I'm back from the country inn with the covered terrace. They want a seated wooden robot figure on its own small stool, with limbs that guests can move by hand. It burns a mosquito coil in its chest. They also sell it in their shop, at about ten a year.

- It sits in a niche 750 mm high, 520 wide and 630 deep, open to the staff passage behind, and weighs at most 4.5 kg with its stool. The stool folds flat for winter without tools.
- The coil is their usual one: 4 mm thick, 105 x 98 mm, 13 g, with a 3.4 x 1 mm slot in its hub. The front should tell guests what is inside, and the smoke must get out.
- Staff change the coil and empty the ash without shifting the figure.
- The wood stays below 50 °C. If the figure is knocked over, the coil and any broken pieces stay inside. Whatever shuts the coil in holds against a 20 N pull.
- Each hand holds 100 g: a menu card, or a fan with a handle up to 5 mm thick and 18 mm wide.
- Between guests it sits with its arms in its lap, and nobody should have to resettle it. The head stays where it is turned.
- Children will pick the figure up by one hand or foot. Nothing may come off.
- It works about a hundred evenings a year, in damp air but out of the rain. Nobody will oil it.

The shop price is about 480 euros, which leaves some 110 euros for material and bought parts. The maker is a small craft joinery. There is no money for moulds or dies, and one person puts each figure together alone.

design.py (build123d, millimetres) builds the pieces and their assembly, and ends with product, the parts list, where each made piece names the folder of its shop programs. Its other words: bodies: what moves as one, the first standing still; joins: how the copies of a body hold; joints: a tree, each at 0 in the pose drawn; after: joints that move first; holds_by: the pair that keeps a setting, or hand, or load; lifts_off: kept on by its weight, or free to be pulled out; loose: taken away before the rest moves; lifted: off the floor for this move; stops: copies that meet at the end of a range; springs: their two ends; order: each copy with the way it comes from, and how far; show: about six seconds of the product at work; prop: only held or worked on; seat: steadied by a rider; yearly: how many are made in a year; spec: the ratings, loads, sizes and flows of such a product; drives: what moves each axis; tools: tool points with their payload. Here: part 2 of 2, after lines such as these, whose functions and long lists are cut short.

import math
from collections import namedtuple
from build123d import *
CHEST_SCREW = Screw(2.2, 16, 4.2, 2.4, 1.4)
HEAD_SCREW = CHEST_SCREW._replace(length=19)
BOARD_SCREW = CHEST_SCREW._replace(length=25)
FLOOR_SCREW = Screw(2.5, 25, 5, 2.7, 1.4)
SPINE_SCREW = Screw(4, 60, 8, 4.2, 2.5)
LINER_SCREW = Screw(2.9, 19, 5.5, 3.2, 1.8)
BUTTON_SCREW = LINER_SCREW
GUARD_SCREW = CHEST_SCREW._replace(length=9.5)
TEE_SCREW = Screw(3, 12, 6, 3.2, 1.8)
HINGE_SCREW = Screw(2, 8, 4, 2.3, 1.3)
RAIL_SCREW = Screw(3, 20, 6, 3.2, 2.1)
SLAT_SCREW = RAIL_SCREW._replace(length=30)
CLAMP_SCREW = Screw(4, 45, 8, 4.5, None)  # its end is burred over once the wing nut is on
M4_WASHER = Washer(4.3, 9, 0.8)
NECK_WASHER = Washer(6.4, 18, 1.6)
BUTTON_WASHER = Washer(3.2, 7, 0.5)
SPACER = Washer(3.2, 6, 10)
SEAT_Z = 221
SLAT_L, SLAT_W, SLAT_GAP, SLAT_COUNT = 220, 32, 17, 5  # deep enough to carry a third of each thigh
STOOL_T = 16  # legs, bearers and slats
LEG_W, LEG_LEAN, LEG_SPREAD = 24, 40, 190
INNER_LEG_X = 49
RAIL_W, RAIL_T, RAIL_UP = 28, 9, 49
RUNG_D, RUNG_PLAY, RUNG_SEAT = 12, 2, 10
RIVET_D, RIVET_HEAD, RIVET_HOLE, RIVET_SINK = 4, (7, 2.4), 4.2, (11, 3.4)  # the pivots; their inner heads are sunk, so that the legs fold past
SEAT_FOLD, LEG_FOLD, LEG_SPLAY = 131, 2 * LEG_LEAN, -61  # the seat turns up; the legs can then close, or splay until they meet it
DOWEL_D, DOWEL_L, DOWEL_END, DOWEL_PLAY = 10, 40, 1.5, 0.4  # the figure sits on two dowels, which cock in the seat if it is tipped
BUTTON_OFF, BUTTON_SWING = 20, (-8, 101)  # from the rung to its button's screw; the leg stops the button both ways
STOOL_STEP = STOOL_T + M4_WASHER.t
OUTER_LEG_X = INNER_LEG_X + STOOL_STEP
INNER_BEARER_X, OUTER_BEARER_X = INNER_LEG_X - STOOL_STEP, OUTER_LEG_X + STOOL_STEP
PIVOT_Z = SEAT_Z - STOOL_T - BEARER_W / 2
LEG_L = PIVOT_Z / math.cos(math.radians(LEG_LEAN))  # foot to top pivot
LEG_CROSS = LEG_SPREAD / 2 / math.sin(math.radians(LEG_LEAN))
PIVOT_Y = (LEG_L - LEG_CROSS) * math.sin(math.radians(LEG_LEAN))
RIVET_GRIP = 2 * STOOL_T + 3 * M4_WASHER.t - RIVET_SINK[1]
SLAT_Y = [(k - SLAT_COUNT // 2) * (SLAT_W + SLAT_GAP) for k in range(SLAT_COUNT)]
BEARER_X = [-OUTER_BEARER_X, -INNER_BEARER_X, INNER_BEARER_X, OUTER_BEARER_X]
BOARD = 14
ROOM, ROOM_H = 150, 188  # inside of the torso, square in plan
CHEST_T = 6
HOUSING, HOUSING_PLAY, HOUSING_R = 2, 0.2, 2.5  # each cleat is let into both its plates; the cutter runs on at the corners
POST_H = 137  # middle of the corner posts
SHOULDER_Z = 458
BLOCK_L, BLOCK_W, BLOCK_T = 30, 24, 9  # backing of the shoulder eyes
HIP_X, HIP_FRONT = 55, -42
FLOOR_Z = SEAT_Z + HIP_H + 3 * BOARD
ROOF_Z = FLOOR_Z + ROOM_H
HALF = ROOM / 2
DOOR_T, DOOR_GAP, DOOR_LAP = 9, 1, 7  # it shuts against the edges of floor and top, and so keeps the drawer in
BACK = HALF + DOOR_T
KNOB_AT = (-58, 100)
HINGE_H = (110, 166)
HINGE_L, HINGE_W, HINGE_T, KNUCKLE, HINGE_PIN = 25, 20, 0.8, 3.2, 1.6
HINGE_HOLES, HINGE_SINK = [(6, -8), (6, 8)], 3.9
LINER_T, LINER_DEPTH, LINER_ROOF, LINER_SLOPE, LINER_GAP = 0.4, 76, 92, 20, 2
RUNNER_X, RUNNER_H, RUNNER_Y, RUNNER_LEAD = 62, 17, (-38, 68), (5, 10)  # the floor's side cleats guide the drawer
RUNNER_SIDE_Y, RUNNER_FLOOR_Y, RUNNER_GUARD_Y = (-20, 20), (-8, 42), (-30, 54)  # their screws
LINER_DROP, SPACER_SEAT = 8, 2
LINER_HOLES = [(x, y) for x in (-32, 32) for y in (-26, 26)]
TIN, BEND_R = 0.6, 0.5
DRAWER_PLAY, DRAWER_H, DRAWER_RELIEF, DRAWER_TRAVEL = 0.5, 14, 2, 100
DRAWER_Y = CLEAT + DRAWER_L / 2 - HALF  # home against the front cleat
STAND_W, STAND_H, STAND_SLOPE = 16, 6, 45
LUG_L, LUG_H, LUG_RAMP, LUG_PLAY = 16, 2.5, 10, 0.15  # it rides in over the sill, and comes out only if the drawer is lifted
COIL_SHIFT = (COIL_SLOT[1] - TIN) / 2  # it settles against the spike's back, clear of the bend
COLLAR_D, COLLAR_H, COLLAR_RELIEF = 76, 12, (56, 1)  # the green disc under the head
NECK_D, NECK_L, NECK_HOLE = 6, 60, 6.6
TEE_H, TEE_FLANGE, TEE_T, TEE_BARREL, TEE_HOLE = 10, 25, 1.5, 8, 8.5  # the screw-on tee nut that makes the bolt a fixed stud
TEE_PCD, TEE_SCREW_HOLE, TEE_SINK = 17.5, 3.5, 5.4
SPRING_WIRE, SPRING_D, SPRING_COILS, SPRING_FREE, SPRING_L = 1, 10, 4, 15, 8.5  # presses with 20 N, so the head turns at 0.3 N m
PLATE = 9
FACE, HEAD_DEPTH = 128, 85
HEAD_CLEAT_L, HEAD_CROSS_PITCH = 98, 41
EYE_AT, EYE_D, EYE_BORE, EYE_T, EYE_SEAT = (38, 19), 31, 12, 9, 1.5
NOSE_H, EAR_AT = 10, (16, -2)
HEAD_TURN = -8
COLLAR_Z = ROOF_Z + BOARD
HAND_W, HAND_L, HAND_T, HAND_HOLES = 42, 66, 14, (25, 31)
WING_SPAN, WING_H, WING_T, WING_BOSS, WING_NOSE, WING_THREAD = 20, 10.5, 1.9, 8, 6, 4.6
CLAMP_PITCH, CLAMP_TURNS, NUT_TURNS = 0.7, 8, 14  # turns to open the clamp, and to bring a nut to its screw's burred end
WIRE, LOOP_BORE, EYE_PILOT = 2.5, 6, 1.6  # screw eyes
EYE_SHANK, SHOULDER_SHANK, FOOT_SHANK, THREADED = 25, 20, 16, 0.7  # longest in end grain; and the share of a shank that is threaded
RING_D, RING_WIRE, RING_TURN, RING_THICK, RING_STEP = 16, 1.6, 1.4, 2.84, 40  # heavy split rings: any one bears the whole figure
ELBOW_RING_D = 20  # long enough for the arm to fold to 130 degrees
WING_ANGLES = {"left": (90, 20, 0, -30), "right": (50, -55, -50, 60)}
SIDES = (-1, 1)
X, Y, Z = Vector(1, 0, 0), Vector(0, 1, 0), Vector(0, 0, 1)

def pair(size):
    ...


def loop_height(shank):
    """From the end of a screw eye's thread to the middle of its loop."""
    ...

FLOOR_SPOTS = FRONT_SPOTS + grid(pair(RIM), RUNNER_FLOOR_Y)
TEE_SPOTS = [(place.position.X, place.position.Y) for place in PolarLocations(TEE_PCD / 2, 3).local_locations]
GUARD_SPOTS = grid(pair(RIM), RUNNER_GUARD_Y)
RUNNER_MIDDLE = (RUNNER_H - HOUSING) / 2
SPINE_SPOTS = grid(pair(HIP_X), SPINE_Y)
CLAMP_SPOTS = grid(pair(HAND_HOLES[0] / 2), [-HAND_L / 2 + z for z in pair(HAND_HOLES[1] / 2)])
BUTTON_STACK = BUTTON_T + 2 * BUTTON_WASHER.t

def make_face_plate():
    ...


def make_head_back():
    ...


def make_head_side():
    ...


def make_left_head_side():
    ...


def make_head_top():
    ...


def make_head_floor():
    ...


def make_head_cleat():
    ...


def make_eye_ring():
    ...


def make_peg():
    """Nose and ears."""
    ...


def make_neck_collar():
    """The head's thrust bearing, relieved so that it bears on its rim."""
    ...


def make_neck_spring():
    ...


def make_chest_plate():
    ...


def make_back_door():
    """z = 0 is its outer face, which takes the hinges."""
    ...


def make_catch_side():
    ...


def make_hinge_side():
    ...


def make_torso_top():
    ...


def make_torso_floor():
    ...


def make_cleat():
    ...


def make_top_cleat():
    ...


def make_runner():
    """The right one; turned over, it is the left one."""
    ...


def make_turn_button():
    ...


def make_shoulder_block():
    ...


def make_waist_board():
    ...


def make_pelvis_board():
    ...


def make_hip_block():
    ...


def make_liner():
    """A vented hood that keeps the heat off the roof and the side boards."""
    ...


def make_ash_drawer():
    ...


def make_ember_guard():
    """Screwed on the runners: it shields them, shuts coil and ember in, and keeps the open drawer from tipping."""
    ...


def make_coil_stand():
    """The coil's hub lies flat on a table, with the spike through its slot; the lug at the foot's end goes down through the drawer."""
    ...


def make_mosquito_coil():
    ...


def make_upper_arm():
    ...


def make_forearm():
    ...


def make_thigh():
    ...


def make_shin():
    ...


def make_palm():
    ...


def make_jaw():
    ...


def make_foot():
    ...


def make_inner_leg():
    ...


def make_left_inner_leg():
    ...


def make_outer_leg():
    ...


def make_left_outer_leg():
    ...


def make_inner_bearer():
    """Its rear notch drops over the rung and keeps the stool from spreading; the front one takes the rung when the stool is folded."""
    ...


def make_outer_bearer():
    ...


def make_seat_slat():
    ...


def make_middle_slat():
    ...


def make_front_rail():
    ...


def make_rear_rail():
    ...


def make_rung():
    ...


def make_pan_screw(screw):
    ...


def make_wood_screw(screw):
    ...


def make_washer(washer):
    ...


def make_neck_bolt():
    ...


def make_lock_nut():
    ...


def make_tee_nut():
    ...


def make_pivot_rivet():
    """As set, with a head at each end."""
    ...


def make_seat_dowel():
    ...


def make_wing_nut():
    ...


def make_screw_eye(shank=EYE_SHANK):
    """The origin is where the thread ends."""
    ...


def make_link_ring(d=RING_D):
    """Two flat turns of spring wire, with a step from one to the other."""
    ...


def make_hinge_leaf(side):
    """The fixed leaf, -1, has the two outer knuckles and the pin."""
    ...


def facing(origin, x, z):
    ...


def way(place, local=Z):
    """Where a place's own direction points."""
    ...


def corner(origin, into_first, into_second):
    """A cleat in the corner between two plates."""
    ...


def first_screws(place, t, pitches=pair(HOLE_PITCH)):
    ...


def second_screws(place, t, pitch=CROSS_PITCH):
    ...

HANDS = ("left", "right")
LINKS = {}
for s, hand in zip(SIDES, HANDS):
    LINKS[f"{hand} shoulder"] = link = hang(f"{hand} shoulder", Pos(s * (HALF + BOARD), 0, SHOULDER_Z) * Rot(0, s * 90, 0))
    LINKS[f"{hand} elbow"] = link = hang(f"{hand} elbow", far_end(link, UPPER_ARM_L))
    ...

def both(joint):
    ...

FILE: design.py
CLAMPS = [link.place * Pos(x, -HAND_T / 2, z) * Rot(90, 0, 0) for link in both("wrist") for x, z in CLAMP_SPOTS]  # z points out of the palm
CLAMP_BACKS = [place * Pos(0, 0, -2 * HAND_T) * Rot(180, 0, 0) for place in CLAMPS]

HEAD = Pos(0, 0, COLLAR_Z + COLLAR_H + PLATE + FACE / 2) * Rot(0, 0, HEAD_TURN)
FACE_PLACE = HEAD * facing((0, -HEAD_DEPTH / 2, 0), X, -Y)
HEAD_CLEATS = [HEAD * corner(-FACE / 2 * inward + end * HEAD_DEPTH / 2 * Y, -end * Y, inward)
               for end in SIDES for inward in (Z, -Z, X, -X)]  # floor, top, left, right
SPRING_Z = COLLAR_Z + COLLAR_H + PLATE + NECK_WASHER.t
NUT_Z = SPRING_Z + SPRING_L + NECK_WASHER.t

FRONT_CLEAT = corner((0, -HALF, FLOOR_Z), Y, Z)
RUNNERS = [Pos(0, 0, FLOOR_Z + RUNNER_H) * Rot(0, 180, 0), Pos(0, 0, FLOOR_Z - HOUSING)]
ROOF_CLEATS = [corner(Vector(0, 0, ROOF_Z) - HALF * inward, inward, -Z) for inward in (Y, X, -X)]  # front, left, right
POSTS = [corner((s * HALF, -HALF, FLOOR_Z + POST_H), Y, -s * X) for s in SIDES]
HINGES = [facing((HALF, BACK, FLOOR_Z + h), -X, Y) for h in HINGE_H]
BUTTONS = [facing((-HALF - BOARD / 2, BACK, FLOOR_Z + POST_H), X, Y),
           facing((-INNER_BEARER_X, PIVOT_Y + BUTTON_OFF, PIVOT_Z - RUNG_D / 2), Y, -Z)]  # door, stool
STAND = Pos(0, DRAWER_Y, FLOOR_Z + TIN)  # the coil's lit end lies to the rear, and is the first to come out

LEAN = math.radians(LEG_LEAN)
INNER_FRAME = facing((0, -LEG_SPREAD / 2, 0), (0, math.sin(LEAN), math.cos(LEAN)), X)
OUTER_FRAME = Rot(0, 0, 180) * INNER_FRAME
RAILS = [frame * facing((RAIL_UP, LEG_W / 2, 0), Z, Y) for frame in (INNER_FRAME, OUTER_FRAME)]
SLATS = [Pos(0, y, SEAT_Z - STOOL_T) for y in SLAT_Y]
CROSSINGS = [facing((s * (INNER_LEG_X + STOOL_T / 2), 0, LEG_CROSS * math.cos(LEAN)), Y, s * X) for s in SIDES]
SEAT_PIVOTS = [facing((s * (OUTER_LEG_X + STOOL_T / 2), -PIVOT_Y, PIVOT_Z), Y, s * X) for s in SIDES]
PIVOTS = CROSSINGS + SEAT_PIVOTS  # z points outward
RIVETS = [place * Pos(0, 0, STOOL_STEP + M4_WASHER.t) for place in PIVOTS]


def head_screws(*cleats):
    return [place for k in cleats for place in second_screws(HEAD_CLEATS[k], PLATE, HEAD_CROSS_PITCH)]


def foot_screws(side):
    return [facing((side * (HALF + BOARD), y, FLOOR_Z + RUNNER_MIDDLE), Y, side * X) for y in RUNNER_SIDE_Y]


def hinge_screws(side):
    return [hinge * Pos(side * x, y, HINGE_T + (HINGE_SCREW.head - HINGE_SINK) / 2) for hinge in HINGES for x, y in HINGE_HOLES]


# Screws, by the step at which they are driven.
SCREWS = {
    "Head screw": {"floor": head_screws(0, 4), "top": head_screws(1, 5), "left": head_screws(2, 6), "right": head_screws(3, 7),
                   "face": [place for strip in HEAD_CLEATS[1:4] for place in first_screws(strip, PLATE)], "chin": first_screws(HEAD_CLEATS[0], PLATE),
                   "back": [place for strip in HEAD_CLEATS[5:] for place in first_screws(strip, PLATE)], "nape": first_screws(HEAD_CLEATS[4], PLATE)},
    "Chest screw": {"chest": [place for strip in (FRONT_CLEAT, *POSTS) for place in first_screws(strip, CHEST_T)] + first_screws(ROOF_CLEATS[0], CHEST_T, [0])},
    "Board screw": {"left": first_screws(ROOF_CLEATS[1], BOARD) + second_screws(POSTS[0], BOARD), "left foot": foot_screws(-1),
                    "right": first_screws(ROOF_CLEATS[2], BOARD) + second_screws(POSTS[1], BOARD), "right foot": foot_screws(1),
                    "top cleat": second_screws(ROOF_CLEATS[0], BOARD), "top": [place for strip in ROOF_CLEATS[1:] for place in second_screws(strip, BOARD)]},
    "Floor screw": {"floor": [Pos(x, y, FLOOR_Z - BOARD) * Rot(180, 0, 0) for x, y in FLOOR_SPOTS]},
    "Spine screw": {"pelvis": [Pos(x, y, FLOOR_Z) for x, y in SPINE_SPOTS]},
    "Liner screw": {"liner": [Pos(x, y, ROOF_Z - LINER_DROP - LINER_T) * Rot(180, 0, 0) for x, y in LINER_HOLES]},
    "Tee screw": {"tee nut": [Pos(x, y, COLLAR_Z + TEE_T + (TEE_SCREW.head - TEE_SINK) / 2) for x, y in TEE_SPOTS]},
    "Guard screw": {"guard": [Pos(x, y, FLOOR_Z + RUNNER_H + TIN) for x, y in GUARD_SPOTS]},
    "Button screw": {name: [place * Pos(0, 0, BUTTON_STACK)] for name, place in zip(("door", "stool"), BUTTONS)},
    "Hinge screw": {"door": hinge_screws(1), "side": hinge_screws(-1)},
    "Clamp screw": {hand: [place * Pos(0, 0, M4_WASHER.t) for place in CLAMP_BACKS[4 * k:4 * k + 4]] for k, hand in enumerate(HANDS)},
    "Rail screw": {name: [rail * Pos(x, 0, RAIL_T) for x in pair(half)] for name, rail, half in zip(("front", "rear"), RAILS, (INNER_LEG_X, OUTER_LEG_X))},
    "Slat screw": {"seat": [slat * Pos(x, 0, STOOL_T) for slat in SLATS for x in BEARER_X]},
}


def at(places, piece):
    return [place * piece for place in places]


def eyes(loops, shank=EYE_SHANK):
    return at([loop * Pos(0, 0, -loop_height(shank)) for loop in loops], make_screw_eye(shank))


def screws(name, piece):
    return at([place for step in SCREWS[name].values() for place in step], piece)


if __name__ == "__main__":
    peg, neck_washer = make_peg(), make_washer(NECK_WASHER)
    assembly = Compound(children=[
        Pos(0, 0, FLOOR_Z - BOARD) * make_torso_floor(),  # Torso floor-1
        Pos(0, 0, FLOOR_Z - 2 * BOARD) * make_waist_board(),  # Waist board-1
        Pos(0, 0, FLOOR_Z - 3 * BOARD) * make_pelvis_board(),  # Pelvis board-1
        *at([Pos(x, HIP_FRONT, SEAT_Z) for x in pair(HIP_X)], make_hip_block()),  # Hip block
        *at([Pos(x, 0, SEAT_Z) for x in pair(HIP_X)], make_seat_dowel()),  # Seat dowel
        *at([FRONT_CLEAT, *ROOF_CLEATS[1:], *POSTS], make_cleat()),  # Cleat
        *at(RUNNERS, make_runner()),  # Runner
        ROOF_CLEATS[0] * make_top_cleat(),  # Top cleat-1
        facing((-HALF - BOARD, 0, FLOOR_Z), Y, X) * make_catch_side(),  # Catch side-1
        facing((HALF, 0, FLOOR_Z), Y, X) * make_hinge_side(),  # Hinge side-1
        *at([facing((s * (HALF - BLOCK_T), 0, SHOULDER_Z), Y, s * X) for s in SIDES], make_shoulder_block()),  # Shoulder block
        Pos(0, 0, ROOF_Z) * make_torso_top(),  # Torso top-1
        facing((0, -HALF, FLOOR_Z), X, -Y) * make_chest_plate(),  # Chest plate-1
        facing((0, BACK, FLOOR_Z), X, -Y) * make_back_door(),  # Back door-1
        *at(HINGES, make_hinge_leaf(-1)),  # Fixed hinge leaf
        *at(HINGES, make_hinge_leaf(1)),  # Door hinge leaf
        *at([place * Pos(0, 0, BUTTON_WASHER.t) for place in BUTTONS], make_turn_button()),  # Turn button
        *at([place * Pos(0, 0, z) for place in BUTTONS for z in (0, BUTTON_STACK - BUTTON_WASHER.t)], make_washer(BUTTON_WASHER)),  # Button washer
        Pos(0, 0, ROOF_Z - LINER_DROP) * make_liner(),  # Liner-1
        *at([Pos(x, y, ROOF_Z - LINER_DROP) for x, y in LINER_HOLES], make_washer(SPACER)),  # Liner spacer
        Pos(0, 0, FLOOR_Z + RUNNER_H) * make_ember_guard(),  # Ember guard-1
        Pos(0, DRAWER_Y, FLOOR_Z) * make_ash_drawer(),  # Ash drawer-1
        STAND * Pos(0, TIN / 2, 0) * Rot(0, 0, 180) * make_coil_stand(),  # Coil stand-1
        STAND * Pos(0, -COIL_SHIFT, STAND_H) * make_mosquito_coil(),  # Mosquito coil-1
        Pos(0, 0, COLLAR_Z) * make_neck_collar(),  # Neck collar-1
        Pos(0, 0, ROOF_Z - NECK_WASHER.t) * Rot(180, 0, 0) * make_neck_bolt(),  # Neck bolt-1
        Pos(0, 0, COLLAR_Z) * make_tee_nut(),  # Tee nut-1
        *at([Pos(0, 0, z - NECK_WASHER.t) for z in (ROOF_Z, SPRING_Z, NUT_Z)], neck_washer),  # Neck washer
        Pos(0, 0, SPRING_Z) * make_neck_spring(),  # Neck spring-1
        Pos(0, 0, NUT_Z) * make_lock_nut(),  # Lock nut-1
        HEAD * Pos(0, 0, -FACE / 2 - PLATE) * make_head_floor(),  # Head floor-1
        HEAD * Pos(0, 0, FACE / 2) * make_head_top(),  # Head top-1
        FACE_PLACE * make_face_plate(),  # Face plate-1
        HEAD * facing((0, HEAD_DEPTH / 2, 0), X, Y) * make_head_back(),  # Head back-1
        HEAD * facing((-FACE / 2 - PLATE, 0, 0), Y, X) * make_left_head_side(),  # Left head side-1
        HEAD * facing((FACE / 2, 0, 0), Y, X) * make_head_side(),  # Head side-1
        *at(HEAD_CLEATS, make_head_cleat()),  # Head cleat
        *at([FACE_PLACE * Pos(x, EYE_AT[1], PLATE - EYE_SEAT) for x in pair(EYE_AT[0])], make_eye_ring()),  # Eye ring
        FACE_PLACE * Pos(0, NOSE_H, PLATE) * peg,  # Peg-1
        *at([HEAD * facing((s * (FACE / 2 + PLATE), *EAR_AT), Y, s * X) for s in SIDES], peg),  # Peg
        facing((KNOB_AT[0], BACK, FLOOR_Z + KNOB_AT[1]), X, Y) * peg,  # Peg-4
        *at([link.place for link in both("shoulder")], make_upper_arm()),  # Upper arm
        *at([link.place for link in both("elbow")], make_forearm()),  # Forearm
        *at([link.place for link in both("wrist")], make_palm()),  # Palm
        *at([link.place * Pos(0, HAND_T, 0) for link in both("wrist")], make_jaw()),  # Jaw
        *at([link.place for link in both("hip")], make_thigh()),  # Thigh
        *at([link.place for link in both("knee")], make_shin()),  # Shin
        *at([link.place for link in both("ankle")], make_foot()),  # Foot
        *eyes([link.upper_eye for link in both("shoulder")], SHOULDER_SHANK),  # Shoulder eye
        *eyes([link.upper_eye for joint, link in LINKS.items() if "shoulder" not in joint] + [link.lower_eye for joint, link in LINKS.items() if "ankle" not in joint]),  # Screw eye
        *eyes([link.lower_eye for link in both("ankle")], FOOT_SHANK),  # Foot eye
        *at([link.ring for joint, link in LINKS.items() if "elbow" not in joint], make_link_ring()),  # Link ring
        *at([link.ring for link in both("elbow")], make_link_ring(ELBOW_RING_D)),  # Elbow ring
        *at(CLAMPS + CLAMP_BACKS, make_washer(M4_WASHER)),  # Washer
        *at([place * Pos(0, 0, z) for place in RIVETS for z in (-RIVET_GRIP, -STOOL_STEP - M4_WASHER.t, -M4_WASHER.t)], make_washer(M4_WASHER)),  # Pivot washer
        *at(RIVETS, make_pivot_rivet()),  # Pivot rivet
        *at([place * Pos(0, 0, M4_WASHER.t) * Rot(0, 0, turn) for place, turn in zip(CLAMPS, sum(WING_ANGLES.values(), ()))], make_wing_nut()),  # Wing nut
        INNER_FRAME * Pos(0, 0, -INNER_LEG_X - STOOL_T / 2) * make_left_inner_leg(),  # Left inner leg-1
        INNER_FRAME * Pos(0, 0, INNER_LEG_X - STOOL_T / 2) * make_inner_leg(),  # Inner leg-1
        OUTER_FRAME * Pos(0, 0, OUTER_LEG_X - STOOL_T / 2) * make_left_outer_leg(),  # Left outer leg-1
        OUTER_FRAME * Pos(0, 0, -OUTER_LEG_X - STOOL_T / 2) * make_outer_leg(),  # Outer leg-1
        INNER_FRAME * Pos(LEG_L, 0, 0) * make_rung(),  # Rung-1
        RAILS[0] * make_front_rail(),  # Front rail-1
        RAILS[1] * make_rear_rail(),  # Rear rail-1
        *at([facing((x - STOOL_T / 2, 0, PIVOT_Z), Y, X) for x in pair(INNER_BEARER_X)], make_inner_bearer()),  # Inner bearer
        *at([facing((x - STOOL_T / 2, 0, PIVOT_Z), Y, X) for x in pair(OUTER_BEARER_X)], make_outer_bearer()),  # Outer bearer
        *at([slat for slat, y in zip(SLATS, SLAT_Y) if y], make_seat_slat()),  # Seat slat
        SLATS[SLAT_Y.index(0)] * make_middle_slat(),  # Middle slat-1
        *screws("Head screw", make_pan_screw(HEAD_SCREW)),  # Head screw
        *screws("Chest screw", make_pan_screw(CHEST_SCREW)),  # Chest screw
        *screws("Board screw", make_pan_screw(BOARD_SCREW)),  # Board screw
        *screws("Floor screw", make_wood_screw(FLOOR_SCREW)),  # Floor screw
        *screws("Spine screw", make_wood_screw(SPINE_SCREW)),  # Spine screw
        *screws("Liner screw", make_pan_screw(LINER_SCREW)),  # Liner screw
        *screws("Tee screw", make_wood_screw(TEE_SCREW)),  # Tee screw
        *screws("Guard screw", make_pan_screw(GUARD_SCREW)),  # Guard screw
        *screws("Button screw", make_pan_screw(BUTTON_SCREW)),  # Button screw
        *screws("Hinge screw", make_wood_screw(HINGE_SCREW)),  # Hinge screw
        *screws("Clamp screw", make_pan_screw(CLAMP_SCREW)),  # Clamp screw
        *screws("Rail screw", make_wood_screw(RAIL_SCREW)),  # Rail screw
        *screws("Slat screw", make_wood_screw(SLAT_SCREW)),  # Slat screw
    ])


# ---------------------------------------------------------------- the product

def copies(piece, *numbers):
    return [f"{piece}-{n}" for n in numbers]


def driven(piece, *steps):
    """The names of the screws of these steps."""
    each = [step for step, places in SCREWS[piece].items() for _ in places]
    return [f"{piece}-{n}" for n, step in enumerate(each, 1) if step in steps or not steps]


def put(names, origin, travel=40):
    return {"put": [names] if isinstance(names, str) else names, "from": origin, "travel": travel}


def first(name):
    return {"put": [name]}


def drive(piece, step):
    return put(driven(piece, step), way(SCREWS[piece][step][0]), SPINE_SCREW.length if piece == "Spine screw" else CLAMP_SCREW.length)


def group(name, *steps):
    return {"group": name, "steps": list(steps)}


def made(names, material, finish):
    return {name: {"folder": name.lower().replace(" ", "_"), "material": material, "finish": finish} for name in names}


def screw_eye_entry(shank, grams):
    return {"bought": f"screw eye {WIRE} x {shank}, eye {LOOP_BORE}, wood thread, zinc plated steel", "material": "zinc steel", "finish": "zinc steel", "grams": grams,
            "threads": [{"male": True, "d": WIRE, "pitch": -1.12, "from": [0, 0, -THREADED * shank], "to": [0, 0, 0]}]}


def ring_entry(d, kg, grams):
    return {"bought": f"heavy split ring {d}, wire {RING_WIRE} x {RING_TURN}, {kg} kg", "material": "spring steel, nickel plated", "finish": "nickel", "grams": grams}


def by_joint(piece, start, odd_joint, odd_piece):
    """One copy for each limb joint: a plain one, but for one pair of joints."""
    plain = {joint: f"{piece}-{n}" for n, joint in enumerate([j for j in LINKS if odd_joint not in j], start)}
    return plain | {f"{hand} {odd_joint}": f"{odd_piece}-{n}" for n, hand in enumerate(HANDS, 1)}


UPPER_EYE, LOWER_EYE = by_joint("Screw eye", 1, "shoulder", "Shoulder eye"), by_joint("Screw eye", 11, "ankle", "Foot eye")
RING = by_joint("Link ring", 1, "elbow", "Elbow ring")
# Each limb joint: the body that it hangs on, the body that it carries, that body's timber, and the joint at its far end.
CHAIN = {"shoulder": (None, "upper arm", "Upper arm", "elbow"), "elbow": ("upper arm", "forearm", "Forearm", "wrist"), "wrist": ("forearm", "hand", "Palm", None),
         "hip": (None, "thigh", "Thigh", "knee"), "knee": ("thigh", "shin", "Shin", "ankle"), "ankle": ("shin", "foot", "Foot", None)}
ABOVE = {below: name for name, (*_, below) in CHAIN.items()}

bodies, joints, joins, stops, limb_steps = {}, [], [], [], []
for n, hand in enumerate(HANDS, 1):
    for name, (above, body, timber, below) in CHAIN.items():
        joint, after = f"{hand} {name}", f"{hand} {below}"
        bodies[f"{hand} {body}"] = [f"{timber}-{n}", LOWER_EYE[joint]] + ([UPPER_EYE[after], RING[after]] if below else [])
        joints.append({"name": joint, "type": "ball", "on": f"{hand} {above}" if above else "torso", "moves": f"{hand} {body}",
                       "at": LINKS[joint].pivot, "axis": way(LINKS[joint].place, -Z), "slack": True})
        joins.append([RING[joint], UPPER_EYE[joint], "linked"])  # it lies as loosely in the lower eye, and moves between the two
        holder = f"{CHAIN[ABOVE[name]][2]}-{n}" if above else {"shoulder": ("Catch side-1", "Hinge side-1"), "hip": copies("Hip block", 1, 2)}[name][n - 1]
        joins += [[UPPER_EYE[joint], holder, "glue"], [LOWER_EYE[joint], f"{timber}-{n}", "glue"]]  # so that a twisted limb can't wind them out
        steps = [first(f"{timber}-{n}"), put(LOWER_EYE[joint], way(LINKS[joint].lower_eye), EYE_SHANK)]
        steps += [put(UPPER_EYE[after], way(LINKS[after].upper_eye), EYE_SHANK)] if below else []
        if name == "wrist":
            four, out = range(4 * n - 3, 4 * n + 1), way(CLAMPS[4 * n - 1])
            steps += [put(f"Jaw-{n}", -out), put(copies("Washer", *[k + 8 for k in four]), -out), drive("Clamp screw", hand),
                      put(copies("Washer", *four), out), put(copies("Wing nut", *four), out)]
        limb_steps.append(group(f"{hand} {body}", *steps))

    # The clamp: four wing nuts run out along their screws, and the jaw then slides off the palm.
    bodies[f"{hand} hand"] += copies("Washer", *four)
    bodies[f"{hand} jaw"] = [f"Jaw-{n}", *driven("Clamp screw", hand), *copies("Washer", *[k + 8 for k in four])]
    joins += [[screw, f"Jaw-{n}", "glue"] for screw in driven("Clamp screw", hand)]
    joints.append({"name": f"{hand} clamp", "type": "slide", "on": f"{hand} hand", "moves": f"{hand} jaw", "at": CLAMPS[4 * n - 1].position, "axis": -out,
                   "range": [0, CLAMP_TURNS * CLAMP_PITCH], "after": {f"wing nut {k}": 360 * CLAMP_TURNS for k in four},
                   "holds_by": [f"Wing nut-{4 * n}", f"Washer-{4 * n}"]})
    stops += [{"joint": f"{hand} clamp", "at": 0, "between": [f"Jaw-{n}", f"Palm-{n}"]},
              {"joint": f"{hand} clamp", "at": CLAMP_TURNS * CLAMP_PITCH, "between": [f"Wing nut-{4 * n}", f"Washer-{4 * n}"]}]
    for k in four:
        bodies[f"wing nut {k}"] = [f"Wing nut-{k}"]
        joints.append({"name": f"wing nut {k}", "type": "screw", "on": f"{hand} jaw", "moves": f"wing nut {k}", "at": CLAMPS[k - 1].position, "axis": out,
                       "pitch": CLAMP_PITCH, "range": [0, 360 * NUT_TURNS]})


def hook_on(joint, origin, travel=60):
    """Brings a link to its place, and winds the split ring through both eyes."""
    hand, name = joint.split()
    return [put(f"@{hand} {CHAIN[name][1]}", origin, travel), {"put": [RING[joint]], "in_place": "threaded"}]


def riveted(n, member):
    """Lays the outer member of pivot n on, with a washer at each face, and sets the rivet."""
    out, (inner, middle, outer) = way(PIVOTS[n - 1]), copies("Pivot washer", 3 * n - 2, 3 * n - 1, 3 * n)
    return [put(middle, out), put(member, out), put(outer, out), put(inner, -out, STOOL_T), put(f"Pivot rivet-{n}", out)]


def pivots(*numbers):
    return [name for n in numbers for name in (f"Pivot rivet-{n}", *copies("Pivot washer", 3 * n - 2, 3 * n - 1, 3 * n))]


def button(n, step):
    out = way(BUTTONS[n - 1])
    return [put(f"Button washer-{2 * n - 1}", out), put(f"Turn button-{n}", out), put(f"Button washer-{2 * n}", out), drive("Button screw", step)]


# Tilt, lean and turn of a limb's three joints, from the body outward.
GESTURES = {
    "left arm": {"lifted": [(-19, -13, 28), (-20, 10, 19), (8, -5, 2)], "spread": [(-4, -21, 55), (-13, 22, 22), (-5, -12, -3)]},
    "right arm": {"lifted": [(6, 17, -1), (3, -32, 14), (-8, -24, 2)], "spread": [(28, 16, 16), (8, -32, 14), (-30, -26, -12)]},
    "left leg": {"kicked": [(16, 2, 1), (-4, 30, 28), (6, -1, -26)]},
    "right leg": {"kicked": [(17, -3, -6), (-2, 26, -9), (18, 14, 5)]},
}


def posed(limb, gesture=None):
    hand, kind = limb.split()
    names = ("shoulder", "elbow", "wrist") if kind == "arm" else ("hip", "knee", "ankle")
    angles = GESTURES[limb].get(gesture, [(0, 0, 0)] * 3)
    return {f"{hand} {name}.{word}": angle for name, three in zip(names, angles) for word, angle in zip(("tilt", "lean", "turn"), three)}


def wing_nuts(turns):
    return {f"wing nut {k}": 360 * turns for k in range(1, len(CLAMPS) + 1)}


def clamps(turns):
    return {f"{hand} clamp": turns * CLAMP_PITCH for hand in HANDS}


AHEAD, ASIDE = way(HEAD, -Y), way(HEAD, X)
HINGE = "brass butt hinge 25 x 20 x 0.8, 2 screws a leaf, 1 kg a pair"
INNER_LEGS, OUTER_LEGS = ["Left inner leg-1", "Inner leg-1"], ["Left outer leg-1", "Outer leg-1"]
SEAT = [*copies("Seat slat", *range(1, SLAT_COUNT)), "Middle slat-1"]

product = {
    "name": "Katori robot: wooden mosquito-coil figure on a stool",
    "yearly": 10,
    "pieces": {
        **made(["Face plate", "Head back", "Head side", "Left head side", "Head top", "Head floor", "Head cleat", "Eye ring", "Peg", "Catch side", "Hinge side",
                "Torso top", "Torso floor", "Cleat", "Top cleat", "Runner", "Shoulder block", "Waist board", "Pelvis board", "Hip block"], "cedar", "pine"),
        **made(["Upper arm", "Forearm", "Thigh", "Shin", "Foot"], "cedar", "spruce"),
        **made(["Palm", "Jaw"], "beech", "spruce"),  # hard under the wing nuts, and heavy enough to balance each forearm on its thigh
        **made(["Turn button"], "beech", "beech"),
        **made(["Chest plate", "Back door"], "plywood", "pine"),
        **made(["Inner leg", "Left inner leg", "Outer leg", "Left outer leg", "Rung", "Front rail", "Rear rail", "Inner bearer", "Outer bearer",
                "Seat slat", "Middle slat"], "beech", "#9a431a paint"),
        **made(["Liner", "Ember guard", "Ash drawer", "Coil stand"], "steel DC01", "black paint"),  # stove paint
        **made(["Neck spring"], "stainless steel 304", "stainless steel"),
        **made(["Neck collar"], "cedar", "#14501e paint"),
        "Mosquito coil": {"bought": "mosquito coil 105 x 4", "material": "pressed wood flour", "finish": "#26452c paint", "grams": 13, "prop": True},
        "Screw eye": screw_eye_entry(EYE_SHANK, 1.95),
        "Shoulder eye": screw_eye_entry(SHOULDER_SHANK, 1.75),
        "Foot eye": screw_eye_entry(FOOT_SHANK, 1.59),
        "Link ring": ring_entry(RING_D, 6.5, 1.4),
        "Elbow ring": ring_entry(ELBOW_RING_D, 5.1, 1.8),
        "Wing nut": {"bought": "wing nut M4, German form, span 20, steel", "material": "mild steel", "finish": "zinc steel", "grams": 2.2,
                     "threads": [{"male": False, "d": CLAMP_SCREW.d, "pitch": CLAMP_PITCH, "from": [0, 0, 0], "to": [0, 0, WING_THREAD]}]},
        "Washer": {"bought": "ISO7089 M4"},
        "Pivot washer": {"bought": "ISO7089 M4"},
        "Pivot rivet": {"bought": f"RIVET {RIVET_D}x{RIVET_GRIP:g}"},
        "Button washer": {"bought": "NYLON M3"},
        "Seat dowel": {"bought": f"wood dowel {DOWEL_D} x {DOWEL_L}, beech, plain", "material": "beech", "finish": "beech", "grams": 2.2},
        "Neck bolt": {"bought": f"ISO4017 M{NECK_D}x{NECK_L}"},
        "Neck washer": {"bought": "large or penny washer ISO7093 M6, 18 x 1.6, zinc steel", "material": "mild steel", "finish": "zinc steel", "grams": 2.79},
        "Tee nut": {"bought": f"screw-on tee nut M{NECK_D} x {TEE_H}, flange {TEE_FLANGE}, steel", "material": "mild steel", "finish": "zinc steel", "grams": 6.7,
                    "threads": [{"male": False, "d": NECK_D, "pitch": 1, "from": [0, 0, TEE_T - TEE_H], "to": [0, 0, TEE_T]}]},
        "Lock nut": {"bought": f"ISO7040 M{NECK_D}"},
        "Liner spacer": {"bought": "aluminium round spacer M3 x 10, plain, outside 6", "material": "aluminium", "finish": "plain aluminium", "grams": 0.55},
        "Fixed hinge leaf": {"bought": HINGE, "material": "brass", "finish": "brass", "grams": 2.6},
        "Door hinge leaf": {"bought": HINGE, "material": "brass", "finish": "brass", "grams": 1.9},
        "Clamp screw": {"bought": f"ISO7045 M{CLAMP_SCREW.d}x{CLAMP_SCREW.length}"},
        **{name: {"bought": f"TAPPING {screw.d}x{screw.length}"} for name, screw in {
            "Head screw": HEAD_SCREW, "Chest screw": CHEST_SCREW, "Board screw": BOARD_SCREW,
            "Liner screw": LINER_SCREW, "Guard screw": GUARD_SCREW, "Button screw": BUTTON_SCREW}.items()},
        **{name: {"bought": f"WOOD {screw.d}x{screw.length}"} for name, screw in {
            "Floor screw": FLOOR_SCREW, "Spine screw": SPINE_SCREW, "Tee screw": TEE_SCREW,
            "Hinge screw": HINGE_SCREW, "Rail screw": RAIL_SCREW, "Slat screw": SLAT_SCREW}.items()},
    },
    "bodies": {
        "seat": [*SEAT, *copies("Inner bearer", 1, 2), *copies("Outer bearer", 1, 2), *pivots(3, 4), *driven("Slat screw"),
                 *copies("Button washer", 3, 4), *driven("Button screw", "stool")],
        "outer legs": [*OUTER_LEGS, "Rear rail-1", *pivots(1, 2), *driven("Rail screw", "rear")],
        "inner legs": [*INNER_LEGS, "Rung-1", "Front rail-1", *driven("Rail screw", "front")],
        "stool button": ["Turn button-2"],
        "torso": ["Torso floor-1", "Waist board-1", "Pelvis board-1", *copies("Hip block", 1, 2), *copies("Seat dowel", 1, 2), *copies("Cleat", *range(1, 6)),
                  "Top cleat-1", *copies("Runner", 1, 2), "Catch side-1", "Hinge side-1", *copies("Shoulder block", 1, 2), "Torso top-1", "Chest plate-1",
                  *copies("Fixed hinge leaf", 1, 2), *copies("Button washer", 1, 2), "Liner-1", *copies("Liner spacer", 1, 2, 3, 4), "Ember guard-1",
                  "Neck collar-1", "Neck bolt-1", "Tee nut-1", *copies("Neck washer", 1, 2, 3), "Neck spring-1", "Lock nut-1",
                  *[table[f"{hand} {name}"] for table in (UPPER_EYE, RING) for hand in HANDS for name in ("shoulder", "hip")],
                  *[name for kind in ("Chest", "Board", "Floor", "Spine", "Liner", "Tee", "Guard") for name in driven(f"{kind} screw")],
                  *driven("Hinge screw", "side"), *driven("Button screw", "door")],
        **bodies,
        "head": ["Head floor-1", "Head top-1", "Face plate-1", "Head back-1", "Left head side-1", "Head side-1", *copies("Head cleat", *range(1, 9)),
                 *copies("Eye ring", 1, 2), *copies("Peg", 1, 2, 3), *driven("Head screw")],
        "door": ["Back door-1", "Peg-4", *copies("Door hinge leaf", 1, 2), *driven("Hinge screw", "door")],
        "door button": ["Turn button-1"],
        "drawer": ["Ash drawer-1", "Coil stand-1", "Mosquito coil-1"],
    },
    "joins": joins + [
        *[[name, "Face plate-1", "glue"] for name in ("Eye ring-1", "Eye ring-2", "Peg-1")],
        ["Peg-2", "Left head side-1", "glue"], ["Peg-3", "Head side-1", "glue"], ["Peg-4", "Back door-1", "glue"],
        ["Neck collar-1", "Torso top-1", "glue"],  # so that the head turns on the collar's rim
        ["Shoulder block-1", "Catch side-1", "glue"], ["Shoulder block-2", "Hinge side-1", "glue"],
        *[[f"Seat dowel-{n}", f"Hip block-{n}", "glue"] for n in (1, 2)],
        ["Coil stand-1", "Ash drawer-1", "weld"],  # two spot welds
        ["Mosquito coil-1", "Coil stand-1", "rests"],
        *[[name, leg, "glue"] for name, legs in (("Rung-1", INNER_LEGS), ("Front rail-1", INNER_LEGS), ("Rear rail-1", OUTER_LEGS)) for leg in legs],
    ],

    "joints": [
        # The figure lifts off its dowels. The stool then folds flat: its button is turned aside, the seat turns up, and the legs close.
        {"name": "lift off", "type": "slide", "on": "seat", "moves": "torso", "at": [0, 0, SEAT_Z], "axis": [0, 0, 1], "range": [0, 2 * SEAT_Z], "loose": True},
        {"name": "stool button", "type": "hinge", "on": "seat", "moves": "stool button", "at": BUTTONS[1].position, "axis": [0, 0, 1], "range": BUTTON_SWING,
         "holds_by": ["Turn button-2", "Button washer-4"]},
        {"name": "seat fold", "type": "hinge", "on": "seat", "moves": "outer legs", "at": [0, -PIVOT_Y, PIVOT_Z], "axis": [-1, 0, 0], "range": [0, SEAT_FOLD],
         "after": {"stool button": 90}, "holds_by": ["Rung-1", "Turn button-2"], "lifted": True},
        {"name": "leg fold", "type": "hinge", "on": "outer legs", "moves": "inner legs", "at": [0, 0, CROSSINGS[0].position.Z], "axis": [1, 0, 0], "range": [LEG_SPLAY, LEG_FOLD],
         "after": {"stool button": 90, "seat fold": SEAT_FOLD}, "holds_by": ["Rung-1", "Inner bearer-1"], "lifted": True},
        *joints,
        {"name": "neck", "type": "hinge", "on": "torso", "moves": "head", "at": [0, 0, COLLAR_Z + COLLAR_H], "axis": [0, 0, 1],
         "holds_by": ["Head floor-1", "Neck collar-1"]},
        {"name": "door button", "type": "hinge", "on": "torso", "moves": "door button", "at": BUTTONS[0].position, "axis": [0, 1, 0],
         "holds_by": ["Turn button-1", "Button washer-2"]},
        {"name": "door", "type": "hinge", "on": "torso", "moves": "door", "at": [HALF, BACK + KNUCKLE / 2, FLOOR_Z + HINGE_H[0]], "axis": [0, 0, -1], "range": [0, 180],
         "after": {"door button": 90}, "holds_by": ["Back door-1", "Turn button-1"]},
        # At its stop the drawer hangs under the guard; lifted by the height of its lug, it comes right out to be emptied.
        {"name": "drawer", "type": "slide", "on": "torso", "moves": "drawer", "at": [0, 0, FLOOR_Z], "axis": [0, 1, 0], "range": [0, DRAWER_TRAVEL],
         "after": {"door button": 90, "door": 110}, "lifts_off": True},
    ],
    "stops": stops + [
        *[{"joint": "stool button", "at": end, "between": ["Turn button-2", "Left inner leg-1"]} for end in BUTTON_SWING],
        {"joint": "seat fold", "at": 0, "between": ["Rung-1", "Inner bearer-1"]},
        {"joint": "seat fold", "at": SEAT_FOLD, "between": ["Outer leg-1", "Seat slat-1"]},
        {"joint": "leg fold", "at": LEG_SPLAY, "between": ["Inner leg-1", "Seat slat-1"]},
        {"joint": "leg fold", "at": LEG_FOLD, "between": ["Inner leg-1", "Rear rail-1"]},
        {"joint": "door", "at": 0, "between": ["Back door-1", "Torso floor-1"]},
        {"joint": "drawer", "at": 0, "between": ["Ash drawer-1", "Cleat-1"]},
        {"joint": "drawer", "at": DRAWER_TRAVEL, "between": ["Coil stand-1", "Torso floor-1"]},
    ],
    "springs": [{"copy": "Neck spring-1", "from": ["torso", [0, 0, SPRING_Z]], "to": ["torso", [0, 0, SPRING_Z + SPRING_L]]}],
    "drives": [],  # no axis has a motor, so there are no cables, boards or sensors
    "tools": [{"on": f"Palm-{n}", "at": (link.place * Pos(0, HAND_T / 2, -HAND_L)).position, "payload_kg": 0.1} for n, link in enumerate(both("wrist"), 1)],
    "order": [
        first("Left inner leg-1"), put("Rung-1", X), put("Inner leg-1", X), put("Front rail-1", way(RAILS[0])), drive("Rail screw", "front"),
        *riveted(1, "Left outer leg-1"), *riveted(2, "Outer leg-1"), put("Rear rail-1", way(RAILS[1])), drive("Rail screw", "rear"),
        *riveted(3, "Outer bearer-1"), *riveted(4, "Outer bearer-2"),
        put(copies("Inner bearer", 1, 2), Z), put(SEAT, Z), drive("Slat screw", "seat"), *button(2, "stool"),

        group("left wall", first("Catch side-1"), put(["Cleat-2", "Cleat-4", "Shoulder block-1"], X), drive("Board screw", "left"), put("Shoulder eye-1", -X)),
        group("right wall", first("Hinge side-1"), put(["Cleat-3", "Cleat-5", "Shoulder block-2"], -X), drive("Board screw", "right"), put("Shoulder eye-2", X)),
        group("roof", first("Torso top-1"), put("Tee nut-1", Z), drive("Tee screw", "tee nut"), put("Top cleat-1", -Z), drive("Board screw", "top cleat"),
              put("Neck washer-1", -Z), put("Neck bolt-1", -Z, NECK_L),
              put(copies("Liner spacer", 1, 2, 3, 4), -Z), put("Liner-1", -Z), drive("Liner screw", "liner")),
        group("chin", first("Head floor-1"), put(copies("Head cleat", 1, 5), Z), drive("Head screw", "floor")),
        group("face", first("Face plate-1"), put(copies("Head cleat", 2, 3, 4), -AHEAD), drive("Head screw", "face"), put(["Eye ring-1", "Eye ring-2", "Peg-1"], AHEAD)),
        group("head back", first("Head back-1"), put(copies("Head cleat", 6, 7, 8), AHEAD), drive("Head screw", "back")),
        group("drawer", first("Ash drawer-1"), put("Coil stand-1", Z), put("Mosquito coil-1", Z)),
        group("door", first("Back door-1"), put("Peg-4", Y),
              put(["Fixed hinge leaf-1", "Door hinge leaf-1"], Y), put(["Fixed hinge leaf-2", "Door hinge leaf-2"], Y), drive("Hinge screw", "door")),
        group("trunk", first("Torso floor-1"), put(["Cleat-1", "Runner-1", "Runner-2"], Z), drive("Floor screw", "floor"),
              put("Waist board-1", -Z), put("Pelvis board-1", -Z), put(copies("Hip block", 1, 2), -Z), drive("Spine screw", "pelvis"),
              put([UPPER_EYE["left hip"], UPPER_EYE["right hip"]], -Y), put(copies("Seat dowel", 1, 2), -Z),
              put("Ember guard-1", Z), drive("Guard screw", "guard"),
              put("@left wall", -X), drive("Board screw", "left foot"), put("@right wall", X), drive("Board screw", "right foot"),
              {"put": ["@roof"], "path": [(HOUSING + 1) * Z, (ROOM + DOOR_T) * Y]}, drive("Board screw", "top"),
              put("Neck collar-1", Z, NECK_L), put("@chin", Z), put("Neck washer-2", Z), put("Neck spring-1", Z), put("Neck washer-3", Z), put("Lock nut-1", Z),
              put("@face", AHEAD), drive("Head screw", "chin"), put("@head back", -AHEAD), drive("Head screw", "nape"),
              put("Left head side-1", -ASIDE), drive("Head screw", "left"), put("Peg-2", -ASIDE),
              put("Head side-1", ASIDE), drive("Head screw", "right"), put("Peg-3", ASIDE),
              put("Head top-1", Z), drive("Head screw", "top"),
              put("Chest plate-1", -Y), drive("Chest screw", "chest"),
              {"put": ["@drawer"], "path": [DRAWER_TRAVEL / 2 * Y, (RUNNER_H - DRAWER_H + LUG_H) / 2 * Z, DRAWER_TRAVEL * Y]},
              put("@door", Y), drive("Hinge screw", "side"), *button(1, "door")),
        put("@trunk", Z),

        *limb_steps,
        *[step for s, hand in zip(SIDES, HANDS) for name, origin in {"hip": -Y, "knee": -Y, "ankle": -X - Y, "shoulder": s * X, "elbow": -Y, "wrist": -Z}.items()
          for step in hook_on(f"{hand} {name}", origin)],
    ],
    "show": [
        {"move": {"door button": 90, "neck": 15}, "seconds": 0.4},
        {"move": {"door": 120, "neck": 35, **posed("left arm", "lifted"), **posed("right arm", "lifted")}, "seconds": 1.1},
        {"move": {"drawer": DRAWER_TRAVEL, "neck": -30, **wing_nuts(CLAMP_TURNS), **posed("left leg", "kicked")}, "seconds": 1.2},
        {"move": {**clamps(CLAMP_TURNS), **posed("left arm", "spread"), **posed("right arm", "spread"), **posed("left leg"), **posed("right leg", "kicked")}, "seconds": 1.1},
        {"move": {"drawer": 0, "neck": 25, **clamps(0), **posed("left arm", "lifted"), **posed("right arm", "lifted"), **posed("right leg")}, "seconds": 1.1},
        {"move": {"door": 0, "neck": 10, **wing_nuts(0), **posed("left arm"), **posed("right arm")}, "seconds": 1.1},
        {"move": {"door button": 0, "neck": 0}, "seconds": 0.4},
    ],
    "spec": {"grams": 3500},
}
